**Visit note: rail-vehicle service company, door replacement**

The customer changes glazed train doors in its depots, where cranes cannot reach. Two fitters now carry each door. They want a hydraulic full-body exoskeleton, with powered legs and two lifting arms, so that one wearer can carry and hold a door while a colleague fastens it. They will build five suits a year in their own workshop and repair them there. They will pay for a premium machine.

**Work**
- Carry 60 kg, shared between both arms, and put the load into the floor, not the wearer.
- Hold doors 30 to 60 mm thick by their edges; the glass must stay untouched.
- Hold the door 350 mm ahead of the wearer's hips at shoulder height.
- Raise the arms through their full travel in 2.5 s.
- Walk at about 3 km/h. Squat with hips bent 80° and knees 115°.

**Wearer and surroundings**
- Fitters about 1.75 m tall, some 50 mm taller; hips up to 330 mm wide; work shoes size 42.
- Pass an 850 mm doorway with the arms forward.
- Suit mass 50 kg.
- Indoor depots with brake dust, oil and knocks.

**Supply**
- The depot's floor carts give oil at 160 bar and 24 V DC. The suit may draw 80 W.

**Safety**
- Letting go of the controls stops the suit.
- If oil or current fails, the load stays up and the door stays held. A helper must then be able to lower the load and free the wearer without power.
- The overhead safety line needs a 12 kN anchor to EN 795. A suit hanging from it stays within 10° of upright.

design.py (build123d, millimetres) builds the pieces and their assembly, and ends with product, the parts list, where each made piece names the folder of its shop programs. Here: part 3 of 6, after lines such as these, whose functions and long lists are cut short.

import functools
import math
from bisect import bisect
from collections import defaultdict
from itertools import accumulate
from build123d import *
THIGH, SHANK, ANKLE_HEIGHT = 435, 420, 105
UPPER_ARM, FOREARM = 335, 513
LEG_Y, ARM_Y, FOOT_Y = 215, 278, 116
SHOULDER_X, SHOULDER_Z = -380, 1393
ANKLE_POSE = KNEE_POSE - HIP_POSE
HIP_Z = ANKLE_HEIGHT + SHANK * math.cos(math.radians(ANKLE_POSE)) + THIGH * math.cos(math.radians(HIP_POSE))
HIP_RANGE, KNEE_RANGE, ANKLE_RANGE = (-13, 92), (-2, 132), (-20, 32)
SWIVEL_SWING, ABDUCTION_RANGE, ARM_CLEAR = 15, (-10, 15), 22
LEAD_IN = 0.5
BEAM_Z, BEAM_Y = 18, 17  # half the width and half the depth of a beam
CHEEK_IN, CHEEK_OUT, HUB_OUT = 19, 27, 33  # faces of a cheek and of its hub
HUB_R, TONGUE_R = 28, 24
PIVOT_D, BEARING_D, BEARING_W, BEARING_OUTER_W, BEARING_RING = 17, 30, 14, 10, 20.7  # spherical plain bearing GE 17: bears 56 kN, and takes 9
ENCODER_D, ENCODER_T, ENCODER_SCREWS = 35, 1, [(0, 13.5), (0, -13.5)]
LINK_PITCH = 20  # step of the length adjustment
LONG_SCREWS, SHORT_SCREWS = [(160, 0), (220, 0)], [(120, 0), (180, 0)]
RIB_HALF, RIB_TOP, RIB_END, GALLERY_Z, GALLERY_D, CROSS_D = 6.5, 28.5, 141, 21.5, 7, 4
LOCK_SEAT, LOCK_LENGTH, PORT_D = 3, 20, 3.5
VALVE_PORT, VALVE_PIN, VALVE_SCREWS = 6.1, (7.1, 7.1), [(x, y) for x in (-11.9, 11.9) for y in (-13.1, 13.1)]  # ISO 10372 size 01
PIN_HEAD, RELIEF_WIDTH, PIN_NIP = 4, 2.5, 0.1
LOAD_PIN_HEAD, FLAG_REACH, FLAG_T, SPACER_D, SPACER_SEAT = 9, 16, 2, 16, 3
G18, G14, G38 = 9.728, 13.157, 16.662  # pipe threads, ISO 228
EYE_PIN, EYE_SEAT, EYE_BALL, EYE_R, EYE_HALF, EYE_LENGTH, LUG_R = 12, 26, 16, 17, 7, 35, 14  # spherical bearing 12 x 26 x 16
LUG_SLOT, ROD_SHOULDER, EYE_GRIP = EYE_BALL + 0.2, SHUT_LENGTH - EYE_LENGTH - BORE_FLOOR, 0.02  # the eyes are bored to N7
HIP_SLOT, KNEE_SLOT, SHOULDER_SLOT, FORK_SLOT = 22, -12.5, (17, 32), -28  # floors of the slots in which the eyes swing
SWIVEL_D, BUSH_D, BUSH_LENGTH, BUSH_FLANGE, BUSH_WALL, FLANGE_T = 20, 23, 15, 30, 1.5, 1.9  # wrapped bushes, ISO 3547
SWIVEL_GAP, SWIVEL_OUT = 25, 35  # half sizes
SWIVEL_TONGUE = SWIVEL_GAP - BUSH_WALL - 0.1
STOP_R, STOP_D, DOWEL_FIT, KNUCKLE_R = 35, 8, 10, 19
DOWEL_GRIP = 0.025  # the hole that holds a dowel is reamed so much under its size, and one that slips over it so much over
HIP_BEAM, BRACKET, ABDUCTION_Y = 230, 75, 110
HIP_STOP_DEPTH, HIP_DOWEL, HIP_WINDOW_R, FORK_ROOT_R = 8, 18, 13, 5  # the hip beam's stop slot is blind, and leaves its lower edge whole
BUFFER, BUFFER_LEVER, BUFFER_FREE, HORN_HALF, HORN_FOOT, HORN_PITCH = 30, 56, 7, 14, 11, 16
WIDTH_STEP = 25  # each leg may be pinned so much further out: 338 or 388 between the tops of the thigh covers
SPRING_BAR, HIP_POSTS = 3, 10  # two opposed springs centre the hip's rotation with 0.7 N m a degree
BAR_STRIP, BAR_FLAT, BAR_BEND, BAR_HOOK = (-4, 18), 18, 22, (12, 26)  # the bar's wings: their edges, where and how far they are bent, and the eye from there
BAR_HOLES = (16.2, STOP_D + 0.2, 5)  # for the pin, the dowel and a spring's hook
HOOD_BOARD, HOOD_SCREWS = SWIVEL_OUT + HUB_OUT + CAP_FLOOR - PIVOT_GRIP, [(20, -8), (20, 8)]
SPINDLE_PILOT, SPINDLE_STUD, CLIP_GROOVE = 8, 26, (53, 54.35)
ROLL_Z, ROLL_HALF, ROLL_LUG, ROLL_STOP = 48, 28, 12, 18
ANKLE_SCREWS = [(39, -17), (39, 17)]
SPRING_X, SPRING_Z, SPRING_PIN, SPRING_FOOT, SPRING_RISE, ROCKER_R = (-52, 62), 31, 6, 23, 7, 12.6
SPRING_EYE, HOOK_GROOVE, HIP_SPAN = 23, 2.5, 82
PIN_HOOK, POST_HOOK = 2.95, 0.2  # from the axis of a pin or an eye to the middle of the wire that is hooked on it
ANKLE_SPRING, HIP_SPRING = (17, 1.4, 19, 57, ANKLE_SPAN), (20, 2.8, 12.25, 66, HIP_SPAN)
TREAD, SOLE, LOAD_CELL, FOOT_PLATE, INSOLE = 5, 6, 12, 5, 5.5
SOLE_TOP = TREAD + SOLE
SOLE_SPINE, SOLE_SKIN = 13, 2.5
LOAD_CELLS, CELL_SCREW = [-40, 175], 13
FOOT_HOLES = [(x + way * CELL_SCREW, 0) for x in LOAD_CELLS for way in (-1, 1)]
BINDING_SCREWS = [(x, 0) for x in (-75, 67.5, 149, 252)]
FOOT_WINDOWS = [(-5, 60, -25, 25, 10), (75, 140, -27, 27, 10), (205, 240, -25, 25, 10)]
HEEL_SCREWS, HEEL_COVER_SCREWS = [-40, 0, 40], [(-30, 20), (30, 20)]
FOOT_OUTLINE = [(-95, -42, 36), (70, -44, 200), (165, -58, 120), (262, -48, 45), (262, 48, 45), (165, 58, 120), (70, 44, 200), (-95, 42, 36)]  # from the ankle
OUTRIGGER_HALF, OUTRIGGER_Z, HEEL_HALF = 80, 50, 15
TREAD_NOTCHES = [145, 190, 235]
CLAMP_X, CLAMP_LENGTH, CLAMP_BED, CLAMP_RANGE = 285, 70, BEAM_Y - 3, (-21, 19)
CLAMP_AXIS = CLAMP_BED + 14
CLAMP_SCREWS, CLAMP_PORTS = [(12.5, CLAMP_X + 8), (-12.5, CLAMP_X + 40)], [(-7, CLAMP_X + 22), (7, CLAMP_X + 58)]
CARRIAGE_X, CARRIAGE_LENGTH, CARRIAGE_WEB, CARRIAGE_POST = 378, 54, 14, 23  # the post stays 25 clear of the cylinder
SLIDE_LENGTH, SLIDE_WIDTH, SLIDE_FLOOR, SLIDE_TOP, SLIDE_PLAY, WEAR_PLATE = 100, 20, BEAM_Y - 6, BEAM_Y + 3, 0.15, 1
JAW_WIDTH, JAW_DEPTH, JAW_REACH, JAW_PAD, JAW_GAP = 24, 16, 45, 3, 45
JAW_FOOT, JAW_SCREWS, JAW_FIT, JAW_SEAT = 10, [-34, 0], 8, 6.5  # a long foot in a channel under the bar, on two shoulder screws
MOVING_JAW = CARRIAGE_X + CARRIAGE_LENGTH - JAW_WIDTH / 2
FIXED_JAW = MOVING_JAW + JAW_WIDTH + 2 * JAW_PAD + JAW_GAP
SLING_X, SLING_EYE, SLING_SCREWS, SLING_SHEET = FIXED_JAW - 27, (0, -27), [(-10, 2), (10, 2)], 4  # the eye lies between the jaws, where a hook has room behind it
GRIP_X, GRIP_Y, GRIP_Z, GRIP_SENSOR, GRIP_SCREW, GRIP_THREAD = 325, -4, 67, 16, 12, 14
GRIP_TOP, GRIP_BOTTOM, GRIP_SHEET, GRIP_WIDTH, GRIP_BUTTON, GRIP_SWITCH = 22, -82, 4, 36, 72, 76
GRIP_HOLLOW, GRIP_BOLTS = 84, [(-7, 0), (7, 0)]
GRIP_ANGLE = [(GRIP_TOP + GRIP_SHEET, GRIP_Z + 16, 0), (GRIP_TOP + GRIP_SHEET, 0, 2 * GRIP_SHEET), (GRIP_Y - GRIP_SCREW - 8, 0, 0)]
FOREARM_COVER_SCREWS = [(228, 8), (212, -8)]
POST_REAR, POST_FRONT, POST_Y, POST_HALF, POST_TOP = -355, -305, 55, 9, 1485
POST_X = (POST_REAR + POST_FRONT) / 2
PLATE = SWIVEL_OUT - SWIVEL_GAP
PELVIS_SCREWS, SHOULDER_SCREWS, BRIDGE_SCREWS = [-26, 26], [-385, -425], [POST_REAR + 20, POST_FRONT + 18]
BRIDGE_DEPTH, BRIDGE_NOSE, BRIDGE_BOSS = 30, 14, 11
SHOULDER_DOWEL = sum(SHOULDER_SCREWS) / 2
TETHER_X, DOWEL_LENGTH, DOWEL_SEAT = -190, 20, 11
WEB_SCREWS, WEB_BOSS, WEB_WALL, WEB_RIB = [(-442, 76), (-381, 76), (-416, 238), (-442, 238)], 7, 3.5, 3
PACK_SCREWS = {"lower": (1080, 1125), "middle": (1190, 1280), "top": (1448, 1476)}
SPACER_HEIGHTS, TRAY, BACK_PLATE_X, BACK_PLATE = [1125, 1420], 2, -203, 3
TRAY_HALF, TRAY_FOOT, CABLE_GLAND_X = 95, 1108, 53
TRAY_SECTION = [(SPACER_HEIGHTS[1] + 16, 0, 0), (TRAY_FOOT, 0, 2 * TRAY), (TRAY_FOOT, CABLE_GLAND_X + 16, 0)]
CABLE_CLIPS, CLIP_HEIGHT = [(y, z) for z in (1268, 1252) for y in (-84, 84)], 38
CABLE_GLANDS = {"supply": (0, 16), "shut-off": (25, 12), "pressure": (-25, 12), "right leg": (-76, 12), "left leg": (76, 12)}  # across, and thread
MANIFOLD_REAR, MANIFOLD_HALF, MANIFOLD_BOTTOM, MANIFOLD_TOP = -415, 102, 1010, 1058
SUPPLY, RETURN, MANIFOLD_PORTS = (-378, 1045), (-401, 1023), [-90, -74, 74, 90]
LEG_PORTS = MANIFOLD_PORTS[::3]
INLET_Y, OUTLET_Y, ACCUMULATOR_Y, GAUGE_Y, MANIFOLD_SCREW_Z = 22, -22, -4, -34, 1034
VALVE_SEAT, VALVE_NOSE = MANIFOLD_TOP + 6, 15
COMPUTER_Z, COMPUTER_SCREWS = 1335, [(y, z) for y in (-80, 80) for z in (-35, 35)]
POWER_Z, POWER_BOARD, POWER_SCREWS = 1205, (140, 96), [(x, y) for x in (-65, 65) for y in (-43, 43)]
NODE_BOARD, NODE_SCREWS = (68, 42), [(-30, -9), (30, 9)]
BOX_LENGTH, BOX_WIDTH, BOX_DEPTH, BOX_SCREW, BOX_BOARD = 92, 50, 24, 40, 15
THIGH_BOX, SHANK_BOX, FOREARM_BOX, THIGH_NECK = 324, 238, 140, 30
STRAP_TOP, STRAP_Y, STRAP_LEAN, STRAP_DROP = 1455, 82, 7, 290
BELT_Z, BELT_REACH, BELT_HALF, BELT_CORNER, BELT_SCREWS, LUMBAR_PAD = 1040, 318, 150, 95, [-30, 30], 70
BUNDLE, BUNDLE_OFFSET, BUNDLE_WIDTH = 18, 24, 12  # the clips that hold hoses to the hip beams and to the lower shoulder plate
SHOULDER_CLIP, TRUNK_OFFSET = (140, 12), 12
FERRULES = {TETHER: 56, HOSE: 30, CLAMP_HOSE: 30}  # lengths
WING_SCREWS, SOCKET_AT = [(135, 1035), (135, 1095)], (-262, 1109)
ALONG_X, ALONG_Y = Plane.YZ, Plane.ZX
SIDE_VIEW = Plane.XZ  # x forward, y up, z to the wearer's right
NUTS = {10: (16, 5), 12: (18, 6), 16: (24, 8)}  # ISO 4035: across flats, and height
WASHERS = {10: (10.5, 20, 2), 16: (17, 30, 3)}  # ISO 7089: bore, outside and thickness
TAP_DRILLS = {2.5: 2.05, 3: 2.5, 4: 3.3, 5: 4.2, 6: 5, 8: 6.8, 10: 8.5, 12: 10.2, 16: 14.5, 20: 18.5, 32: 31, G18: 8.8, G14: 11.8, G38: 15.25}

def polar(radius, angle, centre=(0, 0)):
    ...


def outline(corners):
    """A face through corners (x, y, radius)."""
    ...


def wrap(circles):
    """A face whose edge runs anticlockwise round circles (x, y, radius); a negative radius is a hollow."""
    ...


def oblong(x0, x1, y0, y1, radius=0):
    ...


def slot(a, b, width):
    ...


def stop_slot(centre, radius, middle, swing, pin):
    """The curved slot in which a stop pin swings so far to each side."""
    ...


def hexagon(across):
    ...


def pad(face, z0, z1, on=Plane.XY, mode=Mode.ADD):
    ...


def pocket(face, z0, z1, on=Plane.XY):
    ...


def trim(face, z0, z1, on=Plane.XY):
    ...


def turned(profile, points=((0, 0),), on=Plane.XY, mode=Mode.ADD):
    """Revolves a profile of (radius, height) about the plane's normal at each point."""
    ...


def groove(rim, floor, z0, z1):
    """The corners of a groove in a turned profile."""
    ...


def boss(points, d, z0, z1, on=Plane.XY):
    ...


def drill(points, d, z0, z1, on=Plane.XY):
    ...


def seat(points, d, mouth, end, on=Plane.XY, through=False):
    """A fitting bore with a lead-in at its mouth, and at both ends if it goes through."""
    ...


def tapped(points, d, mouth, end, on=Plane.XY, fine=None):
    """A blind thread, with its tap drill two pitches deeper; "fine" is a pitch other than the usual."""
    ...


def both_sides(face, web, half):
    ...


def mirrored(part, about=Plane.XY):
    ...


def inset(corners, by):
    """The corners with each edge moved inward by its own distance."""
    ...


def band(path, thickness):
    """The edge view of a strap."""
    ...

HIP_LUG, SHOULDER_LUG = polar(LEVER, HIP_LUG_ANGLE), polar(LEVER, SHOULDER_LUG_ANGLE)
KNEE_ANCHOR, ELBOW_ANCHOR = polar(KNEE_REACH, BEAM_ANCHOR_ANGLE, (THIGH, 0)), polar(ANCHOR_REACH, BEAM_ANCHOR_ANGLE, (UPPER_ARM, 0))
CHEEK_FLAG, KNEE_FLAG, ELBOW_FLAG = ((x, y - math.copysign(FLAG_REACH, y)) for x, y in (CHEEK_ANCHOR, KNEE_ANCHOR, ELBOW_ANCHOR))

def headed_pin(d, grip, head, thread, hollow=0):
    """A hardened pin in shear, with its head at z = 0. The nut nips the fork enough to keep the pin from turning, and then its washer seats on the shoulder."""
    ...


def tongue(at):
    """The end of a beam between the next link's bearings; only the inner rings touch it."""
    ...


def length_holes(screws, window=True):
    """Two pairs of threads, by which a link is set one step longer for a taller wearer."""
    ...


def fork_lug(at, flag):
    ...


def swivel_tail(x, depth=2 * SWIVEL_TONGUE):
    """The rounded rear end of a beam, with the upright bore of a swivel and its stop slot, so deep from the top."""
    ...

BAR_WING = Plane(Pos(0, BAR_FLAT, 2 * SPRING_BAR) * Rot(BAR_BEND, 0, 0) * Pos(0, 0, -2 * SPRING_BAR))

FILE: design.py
def make_ankle_spindle():
    """Z runs up from the tongue's face. A pilot takes the bending off its stud, and an E-clip hangs the foot on it."""
    r, top, foot, end = SWIVEL_D / 2 - 0.015, 2 * SWIVEL_GAP, -SPINDLE_PILOT, CLIP_GROOVE[1] + 3
    with BuildPart() as spindle:
        turned([(4, -SPINDLE_STUD), (7, -SPINDLE_STUD), (8, 1 - SPINDLE_STUD), *groove(8, 6.9, foot - 3, foot)[:3], (r - 0.2, foot), (r, foot + 0.2), (r, top - LEAD_IN), (r - LEAD_IN, top),
                (8, top), *groove(8, 6, *CLIP_GROOVE), (8, end - LEAD_IN), (8 - LEAD_IN, end), (4, end)])  # M16 x 1.5
        drill([(0, SWIVEL_GAP)], 5, -r - 1, r + 1, ALONG_X)  # tommy bar
    return spindle.part


def make_roll_block():
    """Between the ankle's cheeks; its bevelled underside meets the heel bracket at each end of the roll. The origin is the ankle axis, X points down."""
    axis, top, lean = ANKLE_HEIGHT - ROLL_Z, 29, math.radians(SWIVEL_SWING)
    under = lambda z: axis + (ROLL_STOP - z * math.sin(lean)) / math.cos(lean)
    with BuildPart() as block:
        pad(outline([(-CHEEK_IN, top, 0), (CHEEK_IN, top, 0), (CHEEK_IN, under(CHEEK_IN), 0), (5, under(5), 0), (-5, under(5), 0), (-CHEEK_IN, under(CHEEK_IN), 0)]), -ROLL_HALF, ROLL_HALF, ALONG_Y)
        seat([(0, axis)], 16, ROLL_HALF, -ROLL_HALF, ALONG_Y, through=True)
        slope = ANKLE_POSE - ANKLE_RANGE[0] - math.degrees(math.asin((TONGUE_R - ROCKER_R) / -SPRING_X[0]))
        pocket(Rot(0, 0, slope) * oblong(0, TONGUE_R, -60, 0), -CHEEK_IN, CHEEK_IN)  # the tongue's rear arm lies on this bevel with the toes right down
        drill(ANKLE_SCREWS, 6, -CHEEK_IN, CHEEK_IN)
    return block.part


def make_heel_bracket():
    """Stands on the sole plate's outrigger. The origin is on the floor under the ankle."""
    inner, base, top = ROLL_HALF + 2, ROLL_Z - ROLL_STOP, ROLL_Z + 11
    half = lambda pin: [(pin + 8, SOLE_TOP, 0), (pin + 8, base, 6), (inner + ROLL_LUG, base, 6.5), (inner + ROLL_LUG, top, 2), (inner, top, 2), (inner, base, 0)]
    with BuildPart() as bracket:
        pad(outline(half(SPRING_X[1]) + [(-x, y, r) for x, y, r in half(-SPRING_X[0])[::-1]]), -HEEL_HALF, HEEL_HALF)
        for way in (-1, 1):
            drill([(ROLL_Z, 0)], EYE_PIN, way * inner, way * (inner + ROLL_LUG), ALONG_X)
        drill([(x, SPRING_FOOT) for x in SPRING_X], SPRING_PIN, -HEEL_HALF, HEEL_HALF)
        drill(HEEL_COVER_SCREWS, 4, -HEEL_HALF, HEEL_HALF)
        tapped([(0, x) for x in HEEL_SCREWS], 6, SOLE_TOP, SOLE_TOP + 12, ALONG_Y)
    return bracket.part


def sole_outline():
    """The foot with the outrigger under the ankle, which lies toward -Y."""
    side = FOOT_Y - LEG_Y - OUTRIGGER_Z
    return outline([(-95, -42, 12), (-OUTRIGGER_HALF, -52, 6), (-OUTRIGGER_HALF, side, 10), (OUTRIGGER_HALF + 5, side, 10), (OUTRIGGER_HALF + 5, -52, 30), *FOOT_OUTLINE[2:]])


SOLE_HOLES = [(x, FOOT_Y - LEG_Y) for x in HEEL_SCREWS] + [(x, way * CELL_SCREW) for x in LOAD_CELLS for way in (-1, 1)]


@functools.cache
def make_sole_plate():
    """A spine in the gap under the foot plate carries the leg's load from the heel bracket to the toe when the heel lifts."""
    leg, (heel, toe) = FOOT_Y - LEG_Y, LOAD_CELLS
    beside, ahead = leg + HEEL_HALF + 1, SPRING_X[1] + 12
    spine = [(-15, beside, 8), (ahead, beside, 6.5), (ahead, leg - 8, 3), (150, leg - 8, 0), (225, -40, 0), (225, -26, 5), (toe - 24, -26, 20), (toe - 24, 8, 15), (105, 8, 40), (-15, beside + 22, 8)]
    with BuildPart() as plate:
        pad(sole_outline(), 0, SOLE)
        pad(outline(spine) & outline([(-80, -150, 0), (OUTRIGGER_HALF + 4, -150, 0), (OUTRIGGER_HALF + 4, -50, 32), (215, -46, 8), (215, 50, 0), (-80, 50, 0)]), SOLE, SOLE_SPINE)
        drill(SOLE_HOLES, 6.6, 0, SOLE)
        pocket(oblong(-70, 74, leg - 42, leg - 21, 8), 0, SOLE)
        pocket(outline([(-8, -42, 14), (90, 14, 8), (90, 36, 8), (-8, 33, 8)]), 0, SOLE)
        for bay in (oblong(99, 150, 15, 40, 8), oblong(toe + 34, 248, -20, 30, 12)):
            pocket(bay, SOLE_SKIN, SOLE)
    return plate.part


def make_sole_plate_left():
    return mirrored(make_sole_plate(), Plane.XZ)


def make_tread():
    with BuildPart() as tread:
        pad(sole_outline(), 0, TREAD)
        drill(SOLE_HOLES, 13, 0, TREAD)
        pocket(outline([(10, -80, 8), (64, -80, 8), (64, -40, 20), (125, -34, 8), (125, 0, 8), (95, 0, 8), (10, -48, 8)]), 0, TREAD)  # the arch
        for x in TREAD_NOTCHES:
            for way in (-1, 1):
                pocket(slot((x, way * 36), (x, way * 70), 6), 0, TREAD)
    return tread.part


def make_foot_plate():
    with BuildPart() as plate:
        pad(outline(FOOT_OUTLINE), 0, FOOT_PLATE)
        drill(FOOT_HOLES, 6.6, 0, FOOT_PLATE)
        drill(BINDING_SCREWS, 4, 0, FOOT_PLATE)
        for window in FOOT_WINDOWS:
            pocket(oblong(*window), 0, FOOT_PLATE)
    return plate.part


def make_roll_bush():
    """Its flange bears at z = 0, and it is pressed in toward -Z."""
    bore, outside, flange, length = EYE_PIN, 16, 22, 12
    r, inside = outside / 2 + 0.025, bore / 2 + 0.04  # pressing closes the bore by 0.05
    with BuildPart() as bush:
        turned([(bore / 2 + 0.3, -length), (r - LEAD_IN, -length), (r, LEAD_IN - length), (r, 0), (flange / 2, 0), (flange / 2, FLANGE_T), (bore / 2 + LEAD_IN, FLANGE_T), (inside, FLANGE_T - LEAD_IN), (inside, 0.3 - length)])
    return bush.part


def make_spring_pin():
    """A groove at each end takes a spring's hook."""
    r, end = SPRING_PIN / 2 + 0.01, SPRING_Z + 5
    half = [(0, end), (r - LEAD_IN, end), (r, end - LEAD_IN), *groove(r, r - 1.1, SPRING_Z + HOOK_GROOVE / 2, SPRING_Z - HOOK_GROOVE / 2)]
    with BuildPart() as pin:
        turned(half + [(x, -z) for x, z in half[::-1]])
    return pin.part


KNUCKLE_YAW = (-HIP_BEAM - POST_X, ABDUCTION_Y - LEG_Y)
KNUCKLE_SPRING = POST_Y + POST_HALF + SPRING_EYE + HIP_SPAN + 2 * POST_HOOK - ABDUCTION_Y
HORN_SCREWS = [(0, -KNUCKLE_SPRING), (0, HORN_PITCH - KNUCKLE_SPRING)]


def make_hip_knuckle():
    """A tongue between the pelvis plates and a fork round the hip beam, with holes for two widths of hip. X is the abduction axis; turned over, it serves the left side."""
    (x, y), half, top = KNUCKLE_YAW, SWIVEL_TONGUE, SWIVEL_OUT
    wide = y - WIDTH_STEP
    with BuildPart() as knuckle:
        pad(wrap([(half, KNUCKLE_R, 0), (-half, KNUCKLE_R, 0), (-half + 15, -52, 15), (x - 75, y - 38, -50), (x, wide, KNUCKLE_R - 1), (x + STOP_R, wide, 9), (x + STOP_R, y, 10), (x - 8, y + 8, 24), (half + 8, -46, -8)]), -top, top)
        trim(wrap([(0, 0, KNUCKLE_R), (-40, top - 8, 8), (-200, top, 0), (-200, -top, 0), (-40, 8 - top, 8)]), -100, 200, ALONG_X)
        pocket(oblong(x - 24, 200, -SWIVEL_GAP, SWIVEL_GAP, FORK_ROOT_R), -200, 200, SIDE_VIEW)
        seat([(0, 0)], BUSH_D, half, -half, ALONG_X, through=True)
        pocket(stop_slot((0, 0), STOP_R, 180, (ABDUCTION_RANGE[1] - ABDUCTION_RANGE[0]) / 2, STOP_D), -half, half, ALONG_X)
        for way in (-1, 1):
            seat([(x, y), (x, wide)], SWIVEL_D, way * top, way * SWIVEL_GAP)
            tapped(HORN_SCREWS, 8, way * top, way * (top - 16))
        drill([(x + STOP_R, y), (x + STOP_R, wide)], STOP_D - DOWEL_GRIP, -top, top)
        pocket(outline([(14, -63, 7), (38, -58, 20), (68, -74, 7), (68, -103, 7)]), -top, top)
    return knuckle.part


def make_hip_horn():
    """Hangs under the knuckle, and meets the buffer with its slanted face when the leg has leant in. Its axes are the right knuckle's."""
    top, low, tail, lean = -SWIVEL_OUT, -BUFFER_LEVER - BUFFER / 2, -KNUCKLE_SPRING - 12, math.radians(BUFFER_FREE)
    face = lambda z, wall=0: ((ABDUCTION_Y - POST_Y - POST_HALF - BUFFER) / math.cos(lean) + z * math.tan(lean) - wall, z)
    with BuildPart() as horn:
        pad(outline([(*face(top), 2), (tail, top, 0), (tail, top - HORN_FOOT - 1, 3), (-25, low + 8, 40), (*face(low), 3)]), -HORN_HALF, HORN_HALF, ALONG_X)
        pocket(outline([(*face(top - 6, 8), 6.5), (-30, top - 6, 6.5), (-30, low + 15, 6.5), (*face(low + 8, 8), 6.5)]), -HORN_HALF, HORN_HALF, ALONG_X)
        drill(HORN_SCREWS, 14, low, top - HORN_FOOT)
        drill(HORN_SCREWS, 8.4, low, top)
    return horn.part


BAR_HUB = wrap([(0, 0, 16), (STOP_R, 0, 8)])
BAR_TIP = wrap([(BAR_STRIP[0], 0, 0), (BAR_STRIP[1], 0, 0), (*BAR_HOOK, 6)])


def make_spring_bar():
    """Lies under the nut of the hip's upright pin, keyed by the fork's lower dowel. Its wings spread the two centring springs, and are bent down so that these pass under the knuckle."""
    pin, dowel_hole, eye = BAR_HOLES
    with BuildPart() as bar:
        pad(oblong(*BAR_STRIP, 0, BAR_FLAT), 0, SPRING_BAR)
        revolve(Plane.XZ.offset(-BAR_FLAT).location * oblong(*BAR_STRIP, 0, SPRING_BAR), Axis((0, BAR_FLAT, 2 * SPRING_BAR), (1, 0, 0)), BAR_BEND)
        pad(BAR_TIP, 0, SPRING_BAR, BAR_WING)
        drill([BAR_HOOK], eye, 0, SPRING_BAR, BAR_WING)
        mirror(about=Plane.XZ)
        pad(BAR_HUB, 0, SPRING_BAR)
        drill([(0, 0)], pin, 0, SPRING_BAR)
        drill([(STOP_R, 0)], dowel_hole, 0, SPRING_BAR)
    return bar.part


# ================================================================ Arm
def make_shoulder_bracket():
    """From the shoulder's upright swivel to the flexion axis, which is its origin."""
    rear, half = -BRACKET - BEAM_Z, SWIVEL_TONGUE
    with BuildPart() as bracket:
        pad(wrap([(rear, -half, 0), (-25, -half - 20, -20), (0, 0, TONGUE_R), (*SHOULDER_LUG, LUG_R), (-16, half + 8, -8), (rear, half, 0)]), -BEAM_Z, BEAM_Z)
        swivel_tail(-BRACKET)
        drill([(x - BRACKET, y) for x, y in HOOD_SCREWS], 4, -BEAM_Z, BEAM_Z)
        tongue((0, 0))
        seat([SHOULDER_LUG], EYE_PIN, BEAM_Z, -BEAM_Z, through=True)
        pocket(oblong(-20, 60, -40, 80) - oblong(-30, SHOULDER_SLOT[0], -50, SHOULDER_SLOT[1]), -LUG_SLOT / 2, LUG_SLOT / 2)
    return bracket.part


def make_arm_beam():
    """The origin is the shoulder axis."""
    x, y = ELBOW_ANCHOR
    with BuildPart() as beam:
        pad(wrap([(x, y, LUG_R), (x + LUG_R + 8.5, -BEAM_Y - 8, -8), (UPPER_ARM - 45, -BEAM_Y - 40, -40), (UPPER_ARM, 0, TONGUE_R), (UPPER_ARM - 45, BEAM_Y + 40, -40), (x + 12, BEAM_Y - 26, 24)]), -BEAM_Z, BEAM_Z)
        tongue((UPPER_ARM, 0))
        fork_lug(ELBOW_ANCHOR, ELBOW_FLAG)
        length_holes(LONG_SCREWS)
        both_sides(oblong(101, 130, -12, 9, 6), 2, BEAM_Z)
        both_sides(oblong(238, 312, -12, 12, 6), 2, BEAM_Z)
    return beam.part


def make_tool_bar():
    """The forearm's beam and the bed of the clamp, whose slideways are hard anodised, bare of paint, and greased. The origin is the elbow axis."""
    start, rear, front = SHORT_SCREWS[0][0] - LINK_PITCH - 12, CARRIAGE_X + CLAMP_RANGE[0] - 1, CARRIAGE_X + CLAMP_RANGE[1] + 1
    with BuildPart() as bar:
        pad(oblong(start, FOREARM, -BEAM_Y, BEAM_Y, 3), -BEAM_Z, BEAM_Z)
        length_holes(SHORT_SCREWS, window=False)
        drill(FOREARM_COVER_SCREWS, 4, -BEAM_Z, BEAM_Z)
        drill([(GRIP_X + way * GRIP_SCREW, GRIP_Y) for way in (-1, 1)], 5.5, -BEAM_Z, BEAM_Z)
        pocket(oblong(-CARRIAGE_WEB / 2, CARRIAGE_WEB / 2, rear, front + CARRIAGE_LENGTH, 5.5), -BEAM_Y, BEAM_Y, ALONG_Y)
        pocket(oblong(-SLIDE_WIDTH / 2, SLIDE_WIDTH / 2, rear - 8, front + SLIDE_LENGTH, 5.5), SLIDE_FLOOR, BEAM_Y, ALONG_Y)
        pocket(oblong(-13, 13, rear, front + CARRIAGE_LENGTH, 5.5), -BEAM_Y, JAW_FOOT + WEAR_PLATE - BEAM_Y, ALONG_Y)
        pocket(oblong(-13, 13, 236, 280, 6), -BEAM_Y, BEAM_Y - 4, ALONG_Y)
        pocket(oblong(-13, 13, 260, GRIP_X - GRIP_SCREW - 7, 6), -BEAM_Y, 0, ALONG_Y)
        pocket(oblong(-13, 13, start + 5, 219, 6), 8.5, BEAM_Y, ALONG_Y)
        pocket(oblong(-13, 13, FOREARM_BOX - 32, FOREARM_BOX + 32, 6), -BEAM_Y, -8.5, ALONG_Y)
        pocket(oblong(-13, 13, SHORT_SCREWS[0][0] + 9, SHORT_SCREWS[1][0] - LINK_PITCH - 9, 6), -BEAM_Y, BEAM_Y, ALONG_Y)
        pocket(oblong(-13, 13, CLAMP_X + CLAMP_LENGTH - 5, FOREARM + 10, 6), -BEAM_Y, JAW_FOOT - BEAM_Y, ALONG_Y)
        pocket(oblong(CLAMP_X, CLAMP_X + CLAMP_LENGTH + 1, CLAMP_BED, BEAM_Y), -BEAM_Z, BEAM_Z)  # its rear shoulder takes the cylinder's thrust
        tapped(CLAMP_SCREWS, 4, CLAMP_BED, CLAMP_BED - 9, ALONG_Y)
        jaw_seats(FIXED_JAW, JAW_FOOT - BEAM_Y, SLIDE_FLOOR)
        for way in (-1, 1):  # for the sling plate, on either side, so that one bar serves both arms
            tapped([(SLING_X + x, y) for x, y in SLING_SCREWS], 6, way * BEAM_Z, way * (BEAM_Z - 9))
        tapped([(0, FOREARM_BOX + way * BOX_SCREW) for way in (-1, 1)], 4, -BEAM_Y, 7.5 - BEAM_Y, ALONG_Y)
    return bar.part


def jaw_seats(x, face, top):
    points = [(0, x + along) for along in JAW_SCREWS]
    drill(points, 6, face, top, ALONG_Y)
    drill(points, JAW_FIT, face, face + JAW_SEAT, ALONG_Y)


def make_carriage():
    """Its long head runs in the groove on the bar and its wear plate under it, so that the rod cannot cock it. The origin is its rear end, on the bar's axis."""
    # Of the rod's 1500 N the pads get 1250 with the slide greased and 1050 with it dry. At a friction of 0.3 they hold 2.5 and 2.1 times the 30 kg.
    web, half, under = CARRIAGE_WEB / 2 - 0.3, (SLIDE_WIDTH - SLIDE_PLAY) / 2, JAW_FOOT + WEAR_PLATE - BEAM_Y - SLIDE_PLAY
    with BuildPart() as carriage:
        pad(oblong(-web, web, 0, CARRIAGE_LENGTH, 5.5), under, SLIDE_FLOOR, ALONG_Y)
        pad(oblong(-half, half, 0, SLIDE_LENGTH, 4), SLIDE_FLOOR, SLIDE_TOP, ALONG_Y)
        pocket(oblong(-half, half, 0, CARRIAGE_POST), BEAM_Y - 1, SLIDE_TOP, ALONG_Y)
        pad(oblong(-7, 7, CARRIAGE_POST, CARRIAGE_POST + 12), SLIDE_TOP, CLAMP_AXIS + 7, ALONG_Y)
        drill([(CLAMP_AXIS, 0)], 6, CARRIAGE_POST, CARRIAGE_POST + 12, ALONG_X)
        jaw_seats(MOVING_JAW - CARRIAGE_X, under, SLIDE_TOP)
    return carriage.part


def make_wear_plate():
    """Clamped between the carriage and its jaw, so that bronze runs on the bar there too."""
    half = JAW_WIDTH / 2
    with BuildPart() as plate:
        pad(oblong(half - CARRIAGE_LENGTH, half, -half, half, 4), 0, WEAR_PLATE)
        drill([(x, 0) for x in JAW_SCREWS], JAW_FIT + 0.2, 0, WEAR_PLATE)
    return plate.part


@functools.cache
def make_jaw_right():
    """Its foot lies in the bar's channel at z = 0, and its finger reaches inboard, toward -Y."""
    half, screws, under = JAW_WIDTH / 2, [(x, 0) for x in JAW_SCREWS], JAW_FOOT + 0.5
    with BuildPart() as jaw:
        pad(oblong(half - CARRIAGE_LENGTH, half, -half, half, 2), 0, JAW_FOOT)
        pad(outline([(-half, -half, 0), (half, -half, 2), (half, half, 2), (-half, half, 2)]), JAW_FOOT, under)
        pad(oblong(-half, half, -BEAM_Z - JAW_REACH, half, 2), under, under + JAW_DEPTH)
        drill(screws, JAW_FIT, 0, JAW_FOOT)
        drill(screws[1:], 14, JAW_FOOT, under + JAW_DEPTH)
    return jaw.part


def make_jaw_left():
    return mirrored(make_jaw_right(), Plane.XZ)


def make_jaw_pad():
    half = (JAW_WIDTH / 2 + BEAM_Z + JAW_REACH) / 2 - 2
    with BuildPart() as rubber:
        pad(oblong(-half, half, 0, JAW_DEPTH, 2), 0, JAW_PAD)
    return rubber.part

def make_sling_plate():
    """Lies on the bar's outer side, clear of the carriage, and takes a hook of the sling that passes under the door."""
    with BuildPart() as plate:
        pad(wrap([(*SLING_SCREWS[0], 9), (*SLING_EYE, 13), (*SLING_SCREWS[1], 9)]), 0, SLING_SHEET)
        drill([SLING_EYE], 14, 0, SLING_SHEET)
        drill(SLING_SCREWS, 6.6, 0, SLING_SHEET)
    return plate.part


def make_grip_bracket():
    """An angle whose back lies on the force sensor at z = 0."""
    with BuildPart() as bracket:
        pad(band(GRIP_ANGLE, GRIP_SHEET), -GRIP_WIDTH / 2, GRIP_WIDTH / 2, ALONG_X)
        drill([(0, GRIP_Y + way * GRIP_SCREW) for way in (-1, 1)], 5.5, 0, GRIP_SHEET)
        drill([(GRIP_Z, x) for x, _ in GRIP_BOLTS], 6.6, GRIP_TOP, GRIP_TOP + GRIP_SHEET, ALONG_Y)
    return bracket.part


def make_grip():
    """Hangs under its bracket on two screws. It is hollow for the leads, which enter by a gland in its foot."""
    length, bore = GRIP_TOP - GRIP_BOTTOM, TAP_DRILLS[16] / 2
    with BuildPart() as grip:
        turned([(bore, 0), (12, 0), (14, 2), (15, 22), (15, length), (0, length), (0, GRIP_HOLLOW), (bore, GRIP_HOLLOW)])
        drill([(0, 0)], 16, 0, GRIP_THREAD)  # M16 x 1.5, EN 60423
        tapped(GRIP_BOLTS, 6, length, length - GRIP_THREAD)
        drill([(0, GRIP_BUTTON)], 12, 0, 16, ALONG_X)  # M12 x 1
        drill([(0, GRIP_SWITCH)], 12, -16, 0, ALONG_X)
    return grip.part


# ================================================================ Back frame, in the frame of the whole robot
def make_back_post():
    """Its lug at the rear spaces the two shoulder plates, and its corbel at the top takes the pull of the tether bridge."""
    foot, lug, low, high = HIP_Z - BUFFER_LEVER - 10, SHOULDER_SCREWS[1] - 13, SHOULDER_Z - SWIVEL_GAP, SHOULDER_Z + SWIVEL_GAP
    corbel = BRIDGE_SCREWS[1] + POST_HALF
    with BuildPart() as post:
        pad(outline([(POST_REAR, foot, 24), (POST_FRONT, foot, 24), (POST_FRONT, POST_TOP - 43, 10), (corbel, POST_TOP - 22, 8), (corbel, POST_TOP, 0), (POST_REAR, POST_TOP, 0), (POST_REAR, high, 6), (lug, high, 3), (lug, low, 3), (POST_REAR, low, 6)]), -POST_HALF, POST_HALF)
        for z0, z1 in ((978, 995), (1009, 1027), (1042, 1074), (1086, 1116), (1134, 1184), (1196, 1274), (1286, 1350)):
            pocket(oblong(POST_REAR + 8, POST_FRONT - 8, z0, z1, 8), -POST_HALF, POST_HALF)
        for z0, z1 in ((HIP_Z - 16, HIP_Z + 16), (high + 12, POST_TOP - 27)):
            pocket(oblong(POST_X - 10, POST_X + 10, z0, z1, 8), -POST_HALF, POST_HALF)
        both_sides(oblong(POST_REAR - 18, POST_FRONT - 8, low + 8, high - 8, 8), 3, POST_HALF)
        drill([(POST_X, HIP_Z + SWIVEL_OUT + SPRING_EYE), (POST_X, HIP_Z - BUFFER_LEVER)], 8, -POST_HALF, POST_HALF)
        for way in (-1, 1):
            tapped([(HIP_Z + z, 0) for z in PELVIS_SCREWS], 8, POST_X + way * SWIVEL_GAP, POST_X + way * (SWIVEL_GAP - 18), ALONG_X)
            tapped([(0, x) for x in SHOULDER_SCREWS], 8, SHOULDER_Z + way * SWIVEL_GAP, SHOULDER_Z + way * (SWIVEL_GAP - 18), ALONG_Y)
            seat([(HIP_Z, 0)], DOWEL_FIT - DOWEL_GRIP, POST_X + way * SWIVEL_GAP, POST_X + way * (SWIVEL_GAP - DOWEL_SEAT), ALONG_X)  # dowels locate the plates and take their shear
            seat([(0, SHOULDER_DOWEL)], DOWEL_FIT - DOWEL_GRIP, SHOULDER_Z + way * SWIVEL_GAP, SHOULDER_Z + way * (SWIVEL_GAP - DOWEL_SEAT), ALONG_Y)
        tapped([(0, x) for x in BRIDGE_SCREWS], 8, POST_TOP, POST_TOP - 18, ALONG_Y)
        tapped([(MANIFOLD_SCREW_Z, 0)], 6, POST_REAR, POST_REAR + 13, ALONG_X)
        tapped([(z, 0) for heights in PACK_SCREWS.values() for z in heights], 4, POST_REAR, POST_REAR + 10, ALONG_X)
        tapped([(z, 0) for z in SPACER_HEIGHTS], 8, POST_FRONT, POST_FRONT - 14, ALONG_X)
    return post.part


PELVIS_STOPS = [polar(STOP_R, 90 - way * (90 - sum(ABDUCTION_RANGE) / 2), (way * ABDUCTION_Y, 0)) for way in (-1, 1)]
SHOULDER_STOPS = [polar(STOP_R, way * SWIVEL_SWING, (SHOULDER_X - BRACKET, way * ARM_Y)) for way in (-1, 1)]


def make_pelvis_plate():
    pins = [(way * ABDUCTION_Y, 0) for way in (-1, 1)]
    with BuildPart() as plate:
        pad(wrap([(-ABDUCTION_Y - 22, 0, 24), (-70, -8, 30), (70, -8, 30), (ABDUCTION_Y + 22, 0, 24), (70, 8, 30), (-70, 8, 30)]), 0, PLATE)
        seat(pins, SWIVEL_D, PLATE, 0, through=True)
        drill(PELVIS_STOPS, STOP_D - DOWEL_GRIP, 0, PLATE)
        seat([(way * POST_Y, 0) for way in (-1, 1)], DOWEL_FIT + DOWEL_GRIP, 0, PLATE, through=True)
        drill([(way * POST_Y, z) for way in (-1, 1) for z in PELVIS_SCREWS], 9, 0, PLATE)
        for window in (oblong(-38, 38, -20, 20, 10), oblong(68, 91, -17, 17, 8), oblong(-91, -68, -17, 17, 8)):
            pocket(window, 0, PLATE)
    return plate.part


def make_shoulder_plate():
    x, y = SHOULDER_X - BRACKET, ARM_Y
    with BuildPart() as plate:
        pad(wrap([(-382, 72, 14), (*SHOULDER_STOPS[1], 10), (x, y, 22), (-745, 0, -300), (x, -y, 22), (*SHOULDER_STOPS[0], 10), (-382, -72, 14)]), 0, PLATE)
        seat([(x, -y), (x, y)], SWIVEL_D, PLATE, 0, through=True)
        drill(SHOULDER_STOPS, STOP_D - DOWEL_GRIP, 0, PLATE)
        seat([(SHOULDER_DOWEL, way * POST_Y) for way in (-1, 1)], DOWEL_FIT + DOWEL_GRIP, 0, PLATE, through=True)
        drill([(sx, way * POST_Y) for sx in SHOULDER_SCREWS for way in (-1, 1)], 9, 0, PLATE)
        pocket(oblong(-434, -380, -38, 38, 10), 3, PLATE)
        for way in (-1, 1):
            for bay in ([(-446, 87), (-377, 87), (-390, 153), (-454, 153)], [(-455, 159), (-392, 159), (-405, 227), (-463, 227)]):
                pocket(outline([(u, way * v, 8) for u, v in bay]), 3, PLATE)
            drill([(u, way * v) for u, v in WEB_SCREWS], JAW_FIT, 0, PLATE)
    return plate.part


def make_shoulder_web():
    """Four walls round a middle rib close the two shoulder plates to a box, which bears an arm's twist. Turned over, it serves the other side."""
    room = inset([(x, y, 6.5) for x, y in WEB_SCREWS], [WEB_WALL - WEB_BOSS] * 4)
    rear, (clip, up) = WEB_SCREWS[0][0] - WEB_BOSS, SHOULDER_CLIP
    with BuildPart() as web:
        pad(wrap([(x, y, WEB_BOSS) for x, y in WEB_SCREWS]), -SWIVEL_GAP, SWIVEL_GAP)
        (x0, y0, _), (x1, _, _), (x2, y2, _) = room[:3]
        front = lambda y: x1 + (x2 - x1) * (y - y0) / (y2 - y0)
        near, far = WEB_SCREWS[0][1] + WEB_BOSS - 1, WEB_SCREWS[2][1] - WEB_BOSS + 1
        both_sides(outline([(x0, near, 5.5), (x0 + 11, near, 4), (x0 + 11, y0, 5.5), (x1 - 13, y0, 5.5), (x1 - 13, near, 3), (front(near), near, 5.5), (front(far), far, 5.5), (x0, far, 5.5),
                            (x0, clip + 14, 8), (x0 + 5, clip + 5, 4), (x0 + 5, clip - 5, 4), (x0, clip - 14, 8)]), WEB_RIB / 2, SWIVEL_GAP)
        for way in (-1, 1):
            tapped(WEB_SCREWS, 6, way * SWIVEL_GAP, way * (SWIVEL_GAP - JAW_SEAT - 12))
            drill(WEB_SCREWS, JAW_FIT, way * SWIVEL_GAP, way * (SWIVEL_GAP - JAW_SEAT))
        drill([(clip, -up), (clip, up)], 4, rear, rear + WEB_WALL + 5, ALONG_X)
    return web.part


@functools.cache
def make_encoder_hood_right():
    """Turns with the shoulder bracket, and holds an encoder board over the swivel pin, which is Z. The outer side is -Y."""
    wall, roof, (x, _) = -27, HOOD_BOARD + ENCODER_T + 4, HOOD_SCREWS[0]
    with BuildPart() as hood:
        pad(outline([(x - 8, -16, 4), (x + 8, -16, 4), (x + 8, 16, 10), (14, roof + 3, 0), (-14, roof + 3, 0), (-14, 30, 10)]), -wall, 3 - wall, SIDE_VIEW)
        pad(oblong(x - 6, x + 6, -14, 14, 3), BEAM_Z, -wall, SIDE_VIEW)
        pad(wrap([(-14, wall, 0), (14, wall, 0), (0, 0, 19)]), roof, roof + 3)
        boss(ENCODER_SCREWS, 6, HOOD_BOARD + ENCODER_T, roof)
        drill(ENCODER_SCREWS, 1.8, HOOD_BOARD, roof + 3)
        drill(HOOD_SCREWS, 4.5, BEAM_Z, 3 - wall, SIDE_VIEW)
    return hood.part


def make_encoder_hood_left():
    return mirrored(make_encoder_hood_right(), Plane.XZ)


BRIDGE_HOLES = [(x, way * POST_Y) for x in BRIDGE_SCREWS for way in (-1, 1)]


def make_tether_bridge():
    """A triangle of deep ribs, with a tail on each post: an anchor for 12 kN, as EN 795 asks. It carries the eye as far forward as the wearer's head allows, so that the suit hangs within 7 degrees of upright."""
    front = BRIDGE_SCREWS[1]
    side = [(front, POST_Y, BRIDGE_BOSS), (POST_REAR + 7, POST_Y, 7), (front - BRIDGE_BOSS, POST_Y - 18, -8)]
    with BuildPart() as bridge:
        pad(wrap([(TETHER_X, 0, 16), *side, *[(x, -y, r) for x, y, r in side[::-1]]]), 0, BRIDGE_DEPTH)
        pocket(wrap([(front + 12, -36, 8), (TETHER_X - 26, -13, 8), (TETHER_X - 26, 13, 8), (front + 12, 36, 8)]), 0, BRIDGE_DEPTH)
        drill(BRIDGE_HOLES, 8.4, 0, BRIDGE_DEPTH)
        drill([(TETHER_X, 0)], 12, 0, BRIDGE_DEPTH)  # tapped, and locked by a nut under it
        drill([(TETHER_X, 0)], 27, 0, BRIDGE_DEPTH - BRIDGE_NOSE)
    return bridge.part


def make_manifold():
    """A supply and a return gallery run across it; each limb's hoses tap both."""
    (px, pz), (tx, tz) = SUPPLY, RETURN
    with BuildPart() as block:
        pad(oblong(MANIFOLD_REAR, POST_REAR, -MANIFOLD_HALF, MANIFOLD_HALF), MANIFOLD_BOTTOM, MANIFOLD_TOP)
        boss([(px, INLET_Y)], 32, MANIFOLD_TOP, VALVE_SEAT)
        drill([(pz, px), (tz, tx)], TAP_DRILLS[G18], -MANIFOLD_HALF, MANIFOLD_HALF, ALONG_Y)
        for way in (-1, 1):
            drill([(pz, px), (tz, tx)], G18, way * MANIFOLD_HALF, way * (MANIFOLD_HALF - 8), ALONG_Y)
        for x, z in (SUPPLY, RETURN):
            tapped([(y, z) for y in LEG_PORTS], G18, POST_REAR, POST_REAR - 8, ALONG_X)  # legs
            drill([(y, z) for y in LEG_PORTS], 4, POST_REAR, x, ALONG_X)
            tapped([(x, y) for y in MANIFOLD_PORTS], G18, MANIFOLD_TOP, MANIFOLD_TOP - 8)  # arms
            drill([(x, y) for y in MANIFOLD_PORTS], 4, MANIFOLD_TOP, z)
        tapped([(px, GAUGE_Y)], G18, MANIFOLD_TOP, MANIFOLD_TOP - 8)
        # Oil comes up from the filter to the nose of the shut-off valve, which lets it into a ring chamber across the supply gallery.
        tapped([(px, INLET_Y)], G14, MANIFOLD_BOTTOM, MANIFOLD_BOTTOM + 12)
        drill([(px, INLET_Y)], 10, MANIFOLD_BOTTOM, MANIFOLD_TOP)
        drill([(px, INLET_Y)], VALVE_NOSE, VALVE_SEAT, VALVE_SEAT - 34)
        drill([(px, INLET_Y)], TAP_DRILLS[20], VALVE_SEAT, pz - 5)
        drill([(px, INLET_Y)], 20, VALVE_SEAT, VALVE_SEAT - 13)
        tapped([(ACCUMULATOR_Y, pz)], G14, POST_REAR, POST_REAR - 12, ALONG_X)
        drill([(ACCUMULATOR_Y, pz)], 6, POST_REAR, px, ALONG_X)
        # The relief valve's nose lies in the supply, and its ring chamber spills down the return's drilling.
        drill([(OUTLET_Y, pz)], 16, MANIFOLD_REAR, MANIFOLD_REAR + 10, ALONG_X)
        drill([(OUTLET_Y, pz)], TAP_DRILLS[16], MANIFOLD_REAR, tx + 5, ALONG_X)
        drill([(OUTLET_Y, pz)], 10, MANIFOLD_REAR, px, ALONG_X)
        tapped([(tx, OUTLET_Y)], G38, MANIFOLD_BOTTOM, MANIFOLD_BOTTOM + 11)
        drill([(tx, OUTLET_Y)], 6, MANIFOLD_BOTTOM, pz)
        drill([(way * POST_Y, MANIFOLD_SCREW_Z) for way in (-1, 1)], 6.6, MANIFOLD_REAR, POST_REAR, ALONG_X)
        for y0, y1 in ((-79, 7), (37, 79)):
            pocket(oblong(tx + 14, POST_REAR - 4, y0, y1, 8.5), MANIFOLD_BOTTOM, MANIFOLD_BOTTOM + 18)
        pocket(oblong(MANIFOLD_REAR - 10, px - 17, -5, 45, 8.5), tz + 11, MANIFOLD_TOP)
    return block.part


SPACER_HOLES = [(way * POST_Y, z) for way in (-1, 1) for z in SPACER_HEIGHTS]
STRAP_SCREWS = [(way * (STRAP_Y + drop * math.sin(math.radians(STRAP_LEAN))), STRAP_TOP - drop * math.cos(math.radians(STRAP_LEAN))) for way in (-1, 1) for drop in (0, STRAP_DROP)]
CLINCH = {4: (5.4, 7.9, 2), 6: (8.7, 11, 4)}  # self-clinching nuts: shank, body and height
CLINCH_HOLES = {4: [(way * y, z) for y, z in WING_SCREWS for way in (-1, 1)], 6: STRAP_SCREWS + [(y, BELT_Z) for y in BELT_SCREWS]}


def make_tray():
    """Carries computer and power board; the glands in its flange take the pull of the cables that leave them."""
    with BuildPart() as tray:
        pad(band(TRAY_SECTION, TRAY), -TRAY_HALF, TRAY_HALF, ALONG_X)
        drill(SPACER_HOLES, 9, 0, TRAY)
        drill([(y, COMPUTER_Z + z) for y, z in COMPUTER_SCREWS] + CABLE_CLIPS, 4.5, 0, TRAY)
        drill([(y, POWER_Z + z) for y, z in POWER_SCREWS], 4.2, 0, TRAY)
        for z in (POWER_Z, COMPUTER_Z):
            pocket(oblong(-38, 38, z - 40, z + 40, 10), 0, TRAY)
        for y, size in CABLE_GLANDS.values():
            drill([(CABLE_GLAND_X, y)], size + 0.4, TRAY_FOOT, TRAY_FOOT + TRAY, ALONG_Y)
    return tray.part


def make_spacer():
    """Clamps the tray to a post and carries the back plate."""
    length = BACK_PLATE_X - POST_FRONT - TRAY
    with BuildPart() as spacer:
        turned([(0, -13), (3.2, -13), (4, -12.2), (4, -RELIEF_WIDTH), (3.1, -RELIEF_WIDTH), (3.1, 0), (8, 0), (8, length), (0, length)])  # M8
        tapped([(0, 0)], 6, length, length - 12)
        drill([(0, length / 2)], 4, -9, 9, ALONG_X)  # tommy bar
    return spacer.part


def make_back_plate():
    with BuildPart() as plate:
        pad(outline([(-150, 1012, 12), (150, 1012, 12), (150, 1170, 30), (128, 1260, 60), (122, POST_TOP - 3, 25), (-122, POST_TOP - 3, 25), (-128, 1260, 60), (-150, 1170, 30)]), 0, BACK_PLATE)
        drill(SPACER_HOLES, 6.6, 0, BACK_PLATE)
        for d, points in CLINCH_HOLES.items():
            drill(points, CLINCH[d][0], 0, BACK_PLATE)
        for window in (oblong(-38, 38, 1145, 1395, 15), oblong(-38, 38, 1412, 1464, 15), oblong(55, 105, 1195, 1395, 15), oblong(-105, -55, 1195, 1395, 15), oblong(-40, 40, 1068, 1105, 12), oblong(68, 118, 1035, 1140, 12), oblong(-118, -68, 1035, 1140, 12)):
            pocket(window, 0, BACK_PLATE)
    return plate.part


# ================================================================ Circuit boards, bare
def make_encoder_board():
    with BuildPart() as board:
        boss([(0, 0)], ENCODER_D, 0, ENCODER_T)
        drill(ENCODER_SCREWS, 2.7, 0, ENCODER_T)
    return board.part


def plain_board(size, holes):
    with BuildPart() as board:
        pad(oblong(-size[0] / 2, size[0] / 2, -size[1] / 2, size[1] / 2), 0, 1.6)
        drill(holes, 3.2, 0, 1.6)
    return board.part


def make_node_board():
    return plain_board(NODE_BOARD, [(x, -y) for x, y in NODE_SCREWS])


def make_power_board():
    return plain_board(POWER_BOARD, POWER_SCREWS)


# ================================================================ Bought parts
HEADS = {"ISO4762": {2.5: (4.5, 2.5, 2), 3: (5.5, 3, 2.5), 4: (7, 4, 3), 5: (8.5, 5, 4), 6: (10, 6, 5), 8: (13, 8, 6)},
         "ISO7380": {3: (5.7, 1.65, 2), 4: (7.6, 2.2, 2.5), 5: (9.5, 2.75, 3), 6: (10.5, 3.3, 4), 8: (14, 4.4, 5)},
         "TAPPING": {2.2: (4.2, 1.8, 1.5), 2.9: (5.5, 2.4, 2), 4.2: (8, 3.5, 2.5)}}


@functools.cache
def screw(standard, d, length):
    across, high, socket = HEADS[standard][d]
    crown = {"ISO4762": [(across / 2, 0.9 * high), (0.45 * across, high)], "ISO7380": [(across / 2, 0.15 * high), (0.45 * across, 0.4 * high), (0.2 * across + 0.35, high)], "TAPPING": [(across / 2, 0.57 * high), (0.33 * across, high)]}[standard]
    tip = [(0.1 * d, -length), (d / 2, 0.8 * d - length)] if standard == "TAPPING" else [(0.39 * d, -length), (d / 2, 0.11 * d - length)]
    with BuildPart() as part:
        turned([(0, -length), *tip, (d / 2, 0), (across / 2, 0), *crown, (0, high)])
        pocket(hexagon(socket), 0.45 * high, high)
    return part.part


@functools.cache
def thin_nut(d):
    with BuildPart() as nut:
        pad(hexagon(NUTS[d][0]), 0, NUTS[d][1])
        drill([(0, 0)], d, 0, NUTS[d][1])
    return nut.part


def shoulder_screw(d, length, thread, stud, head, high):
    """ISO 7379, with its head bearing at z = 0."""
    r, end = d / 2 - 0.015, -length - stud
    with BuildPart() as part:
        turned([(0, end), (thread / 2 - 0.7, end), (thread / 2, end + 0.7), (thread / 2, -length), (r, -length), (r, 0), (head / 2, 0), (head / 2, high - LEAD_IN), (head / 2 - LEAD_IN, high), (0, high)])
        pocket(hexagon(d / 2), 0.4 * high, high)
    return part.part


def clinch_nut(d):
    shank, body, high = CLINCH[d]
    return round_part((d / 2, -0.9), (shank / 2, -0.9), (shank / 2, 0), (body / 2, 0), (body / 2, high), (d / 2, high))


def washer(d):
    bore, outside, thick = WASHERS[d]
    return plain_ring(bore, outside, 0, thick)


def make_e_clip():
    with BuildPart() as clip:
        turned([(6, 0), (11.5, 0), (11.5, 1.3), (6, 1.3)])
        pocket(oblong(0, 12, -5.1, 5.1), 0, 1.3)
    return clip.part


def p_clip(d, offset):
    """A cushioned P-clip; its tab lies on z = 0, round the screw."""
    half, r = BUNDLE_WIDTH / 2, d / 2
    with BuildPart() as clip:
        pad(oblong(-half, half, -half, offset), 0, 2)
        boss([(offset, r + 2.5)], d + 4, -half, half, ALONG_X)
        drill([(offset, r + 2.5)], d, -half, half, ALONG_X)
        drill([(0, 0)], 4.5, 0, 2)
    return clip.part


def round_part(*profile):
    with BuildPart() as part:
        turned(profile)
    return part.part


def plain_ring(bore, outside, z0, z1):
    return round_part((bore / 2, z0), (outside / 2, z0), (outside / 2, z1), (bore / 2, z1))


def split_ring(bore, outside, z0, z1, gap):
    with BuildPart() as ring:
        add(plain_ring(bore, outside, z0, z1))
        pocket(oblong(0, outside, -gap / 2, gap / 2), z0, z1)
    return ring.part


def dowel(d, length):
    r = d / 2 + 0.005  # m6
    return round_part((0, 0), (0.4 * d, 0), (r, 0.1 * d), (r, length - 0.1 * d), (0.4 * d, length), (0, length))


def make_spring_dowel():
    """Its outer end has a thread, by which it is drawn when the hips are set to the other width."""
    with BuildPart() as pin:
        add(dowel(STOP_D, HIP_DOWEL))
        tapped([(0, 0)], 5, HIP_DOWEL, HIP_DOWEL - 8)
    return pin.part


def lined_bush(flanged):
    """A wrapped steel bush with a PTFE lining, pressed in toward -Z."""
    r, inside = BUSH_D / 2 + 0.025, SWIVEL_D / 2 + 0.02
    top = [(BUSH_FLANGE / 2, 0), (BUSH_FLANGE / 2, BUSH_WALL), (inside + 1, BUSH_WALL), (inside, BUSH_WALL - 1)] if flanged else [(inside, 0)]
    return round_part((inside, 0.3 - BUSH_LENGTH), (inside + 0.3, -BUSH_LENGTH), (r - 0.3, -BUSH_LENGTH), (r, 0.8 - BUSH_LENGTH), (r, 0), *top)


def make_hip_buffer():
    r = BUFFER / 2
    return round_part((0, -12), (4, -12), (4, 0), (r, 0), (r, BUFFER - 2), (r - 2, BUFFER), (0, BUFFER))


def expander(d):
    """A sealing plug as it sits, spread into its hole."""
    r, length = d / 2 + 0.025, d / 2 + 2
    return round_part((0, -length), (r, -length), (r, 0), (0, 0))


def make_lock_valve():
    """An insert with its pilot piston at z = 0."""
    r, port = GALLERY_D / 2 + 0.015, VALVE_PORT - LOCK_SEAT
    with BuildPart() as valve:
        turned([(0, 0), (r - 0.3, 0), (r, 0.3), *groove(r, r - 0.7, port - PORT_D / 2, port + PORT_D / 2), (r, LOCK_LENGTH), (0, LOCK_LENGTH)])
        drill([(0, 0)], CROSS_D, port - PORT_D / 2, LOCK_LENGTH)
        drill([(0, port)], PORT_D - 0.2, -r, r, ALONG_X)
    return valve.part


def load_pin(grip):
    """A pin with strain gauges in its bore. A screw through its flag keeps them in line with the cylinder."""
    with BuildPart() as pin:
        add(headed_pin(EYE_PIN, grip, 18, 10))
        boss([(0, 0)], 18, 0, LOAD_PIN_HEAD)
        pad(slot((0, 0), (0, FLAG_REACH), 10), 0, FLAG_T)
        drill([(0, FLAG_REACH)], 4.5, 0, FLAG_T)
    return pin.part


def make_hose_coupling():
    half = [(4, 10), (8, 10), (8, 19), (10, 19), (10, 11), (14, 9)]
    return round_part(*half, *[(r, -z) for r, z in half[::-1]])


def ferrule(d):
    half = FERRULES[d] / 2
    return plain_ring(d + 0.1, d + 2.5, -half, half)


def make_locknut():
    with BuildPart() as nut:
        turned([(PIVOT_D / 2, 0), (12, 0), (14, 1.2), (14, 5), (PIVOT_D / 2, 5)])
        for k in range(4):
            pocket(Rot(0, 0, 90 * k) * oblong(12, 15, -2, 2), 0, 5)
    return nut.part


def make_eye_ball():
    half = [(EYE_PIN / 2, EYE_BALL / 2), (7.7, EYE_BALL / 2), (9.3, 6)]
    return round_part(*half, *[(r, -z) for r, z in half[::-1]])


def o_ring(outside, cord):
    with BuildPart() as ring:
        Torus((outside - cord) / 2, cord / 2)
    return ring.part


def make_servo_valve():
    """Its face lies on the pad at z = 0, with four ports on the ISO 10372 size 01 circle."""
    with BuildPart() as valve:
        pad(oblong(-19, 19, -17, 17, 2), 0, 13)
        boss([VALVE_PIN], 1.5, -2, 0)
        pad(oblong(-15, 15, -9, 9, 4), 13, 29)
        drill(VALVE_SCREWS, 4.5, 0, 13)
        drill([polar(VALVE_PORT, 90 * k) for k in range(4)], PORT_D, 0, 3)
    return valve.part


FITTING = 24  # length of a limb hose's end, from its port


def make_fitting():
    """Its port half is turned in with a key through its bore, and the hose plugs into it."""
    return round_part((2, -6.5), (G18 / 2, -6.5), (G18 / 2, 0), (7, 0), (7, 6), (5.25, 6), (5.25, FITTING), (2, FITTING))


def make_return_coupling():
    with BuildPart() as coupling:
        turned([(5, -9), (G38 / 2, -9), (G38 / 2, 0), (10, 0), (10, 90), (5, 90)])
        pad(hexagon(22) - oblong(-7, 7, -7, 7), 0, 6)
    return coupling.part


def make_filter():
    with BuildPart() as body:
        turned([(3, -10), (G14 / 2, -10), (G14 / 2, 0), (11, 0), (11, 62), (8, 66), (8, 72), (10, 72), (10, 90), (3, 90)])
    return body.part


def make_port_plug():
    with BuildPart() as plug:
        turned([(0, -6.5), (G18 / 2, -6.5), (G18 / 2, 0), (7, 0), (7, 3), (0, 3)])
        pocket(hexagon(5), -1, 3)
    return plug.part


def cartridge(thread, depth, across, body, length, nose=None):
    with BuildPart() as valve:
        boss([(0, 0)], thread, -depth, 0)
        if nose:
            boss([(0, 0)], nose - 0.1, -30, -depth)
        pad(hexagon(across), 0, 8)
        turned([(0, 8), (body / 2, 8), (body / 2, length - 2), (body / 2 - 2, length), (0, length)])
    return valve.part


def make_shut_off_valve():
    return cartridge(20, 11, 24, 34, 58, VALVE_NOSE)


def make_relief_valve():
    """Its coil keeps it shut; its knob stands clear of the pack, where fingers get round it."""
    with BuildPart() as valve:
        add(cartridge(16, 8, 22, 28, 42, 10))
        turned([(0, 42), (5, 42), (5, 62), (13, 62), (13, 80), (11, 82), (0, 82)])
    return valve.part


def make_pressure_sensor():
    return cartridge(G18, 6.5, 14, 15, 42)


def make_accumulator():
    return round_part((0, -10), (G14 / 2, -10), (G14 / 2, 0), (12, 0), (12, 14), (24, 22), (32, 40), (32, 72), (24, 90), (9, 97), (9, 108), (0, 108))


def make_eye_bolt():
    with BuildPart() as bolt:
        turned([(0, -20.5), (6, -20.5), (6, 0), (15, 0), (13, 11), (0, 11)])
        with Locations(Pos(0, 0, 26) * Rot(90, 0, 0)):
            Torus(21, 6)
    return bolt.part


def make_spring_post():
    """M8 stud with an eye for a spring's hook."""
    with BuildPart() as post:
        boss([(0, 0)], 8, -10, SPRING_EYE + 4)
        pad(hexagon(13), 0, 4)
        for way in (-1, 1):
            pocket(Pos(way * 4.5, 0) * oblong(-2, 2, -5, 5), 12, SPRING_EYE + 4)
        drill([(0, SPRING_EYE)], 4, -5, 5, ALONG_X)
    return post.part


def coil(outside, wire, coils, free, fitted, twist=0):
    r = (outside - wire) / 2
    with BuildPart() as spring:
        boss([(0, 0)], outside, 1.5 * r, fitted - 1.5 * r)
        drill([(0, 0)], outside - 2 * wire, 0, fitted)
        with Locations(*[Pos(0, 0, z) * Rot(90, turn, 0) for z, turn in ((r, 0), (fitted - r, twist))]):
            Torus(r, wire / 2)
        trim(oblong(-outside, outside, -outside, outside), 0, fitted)
    return spring.part


def make_ankle_spring():
    return coil(*ANKLE_SPRING)
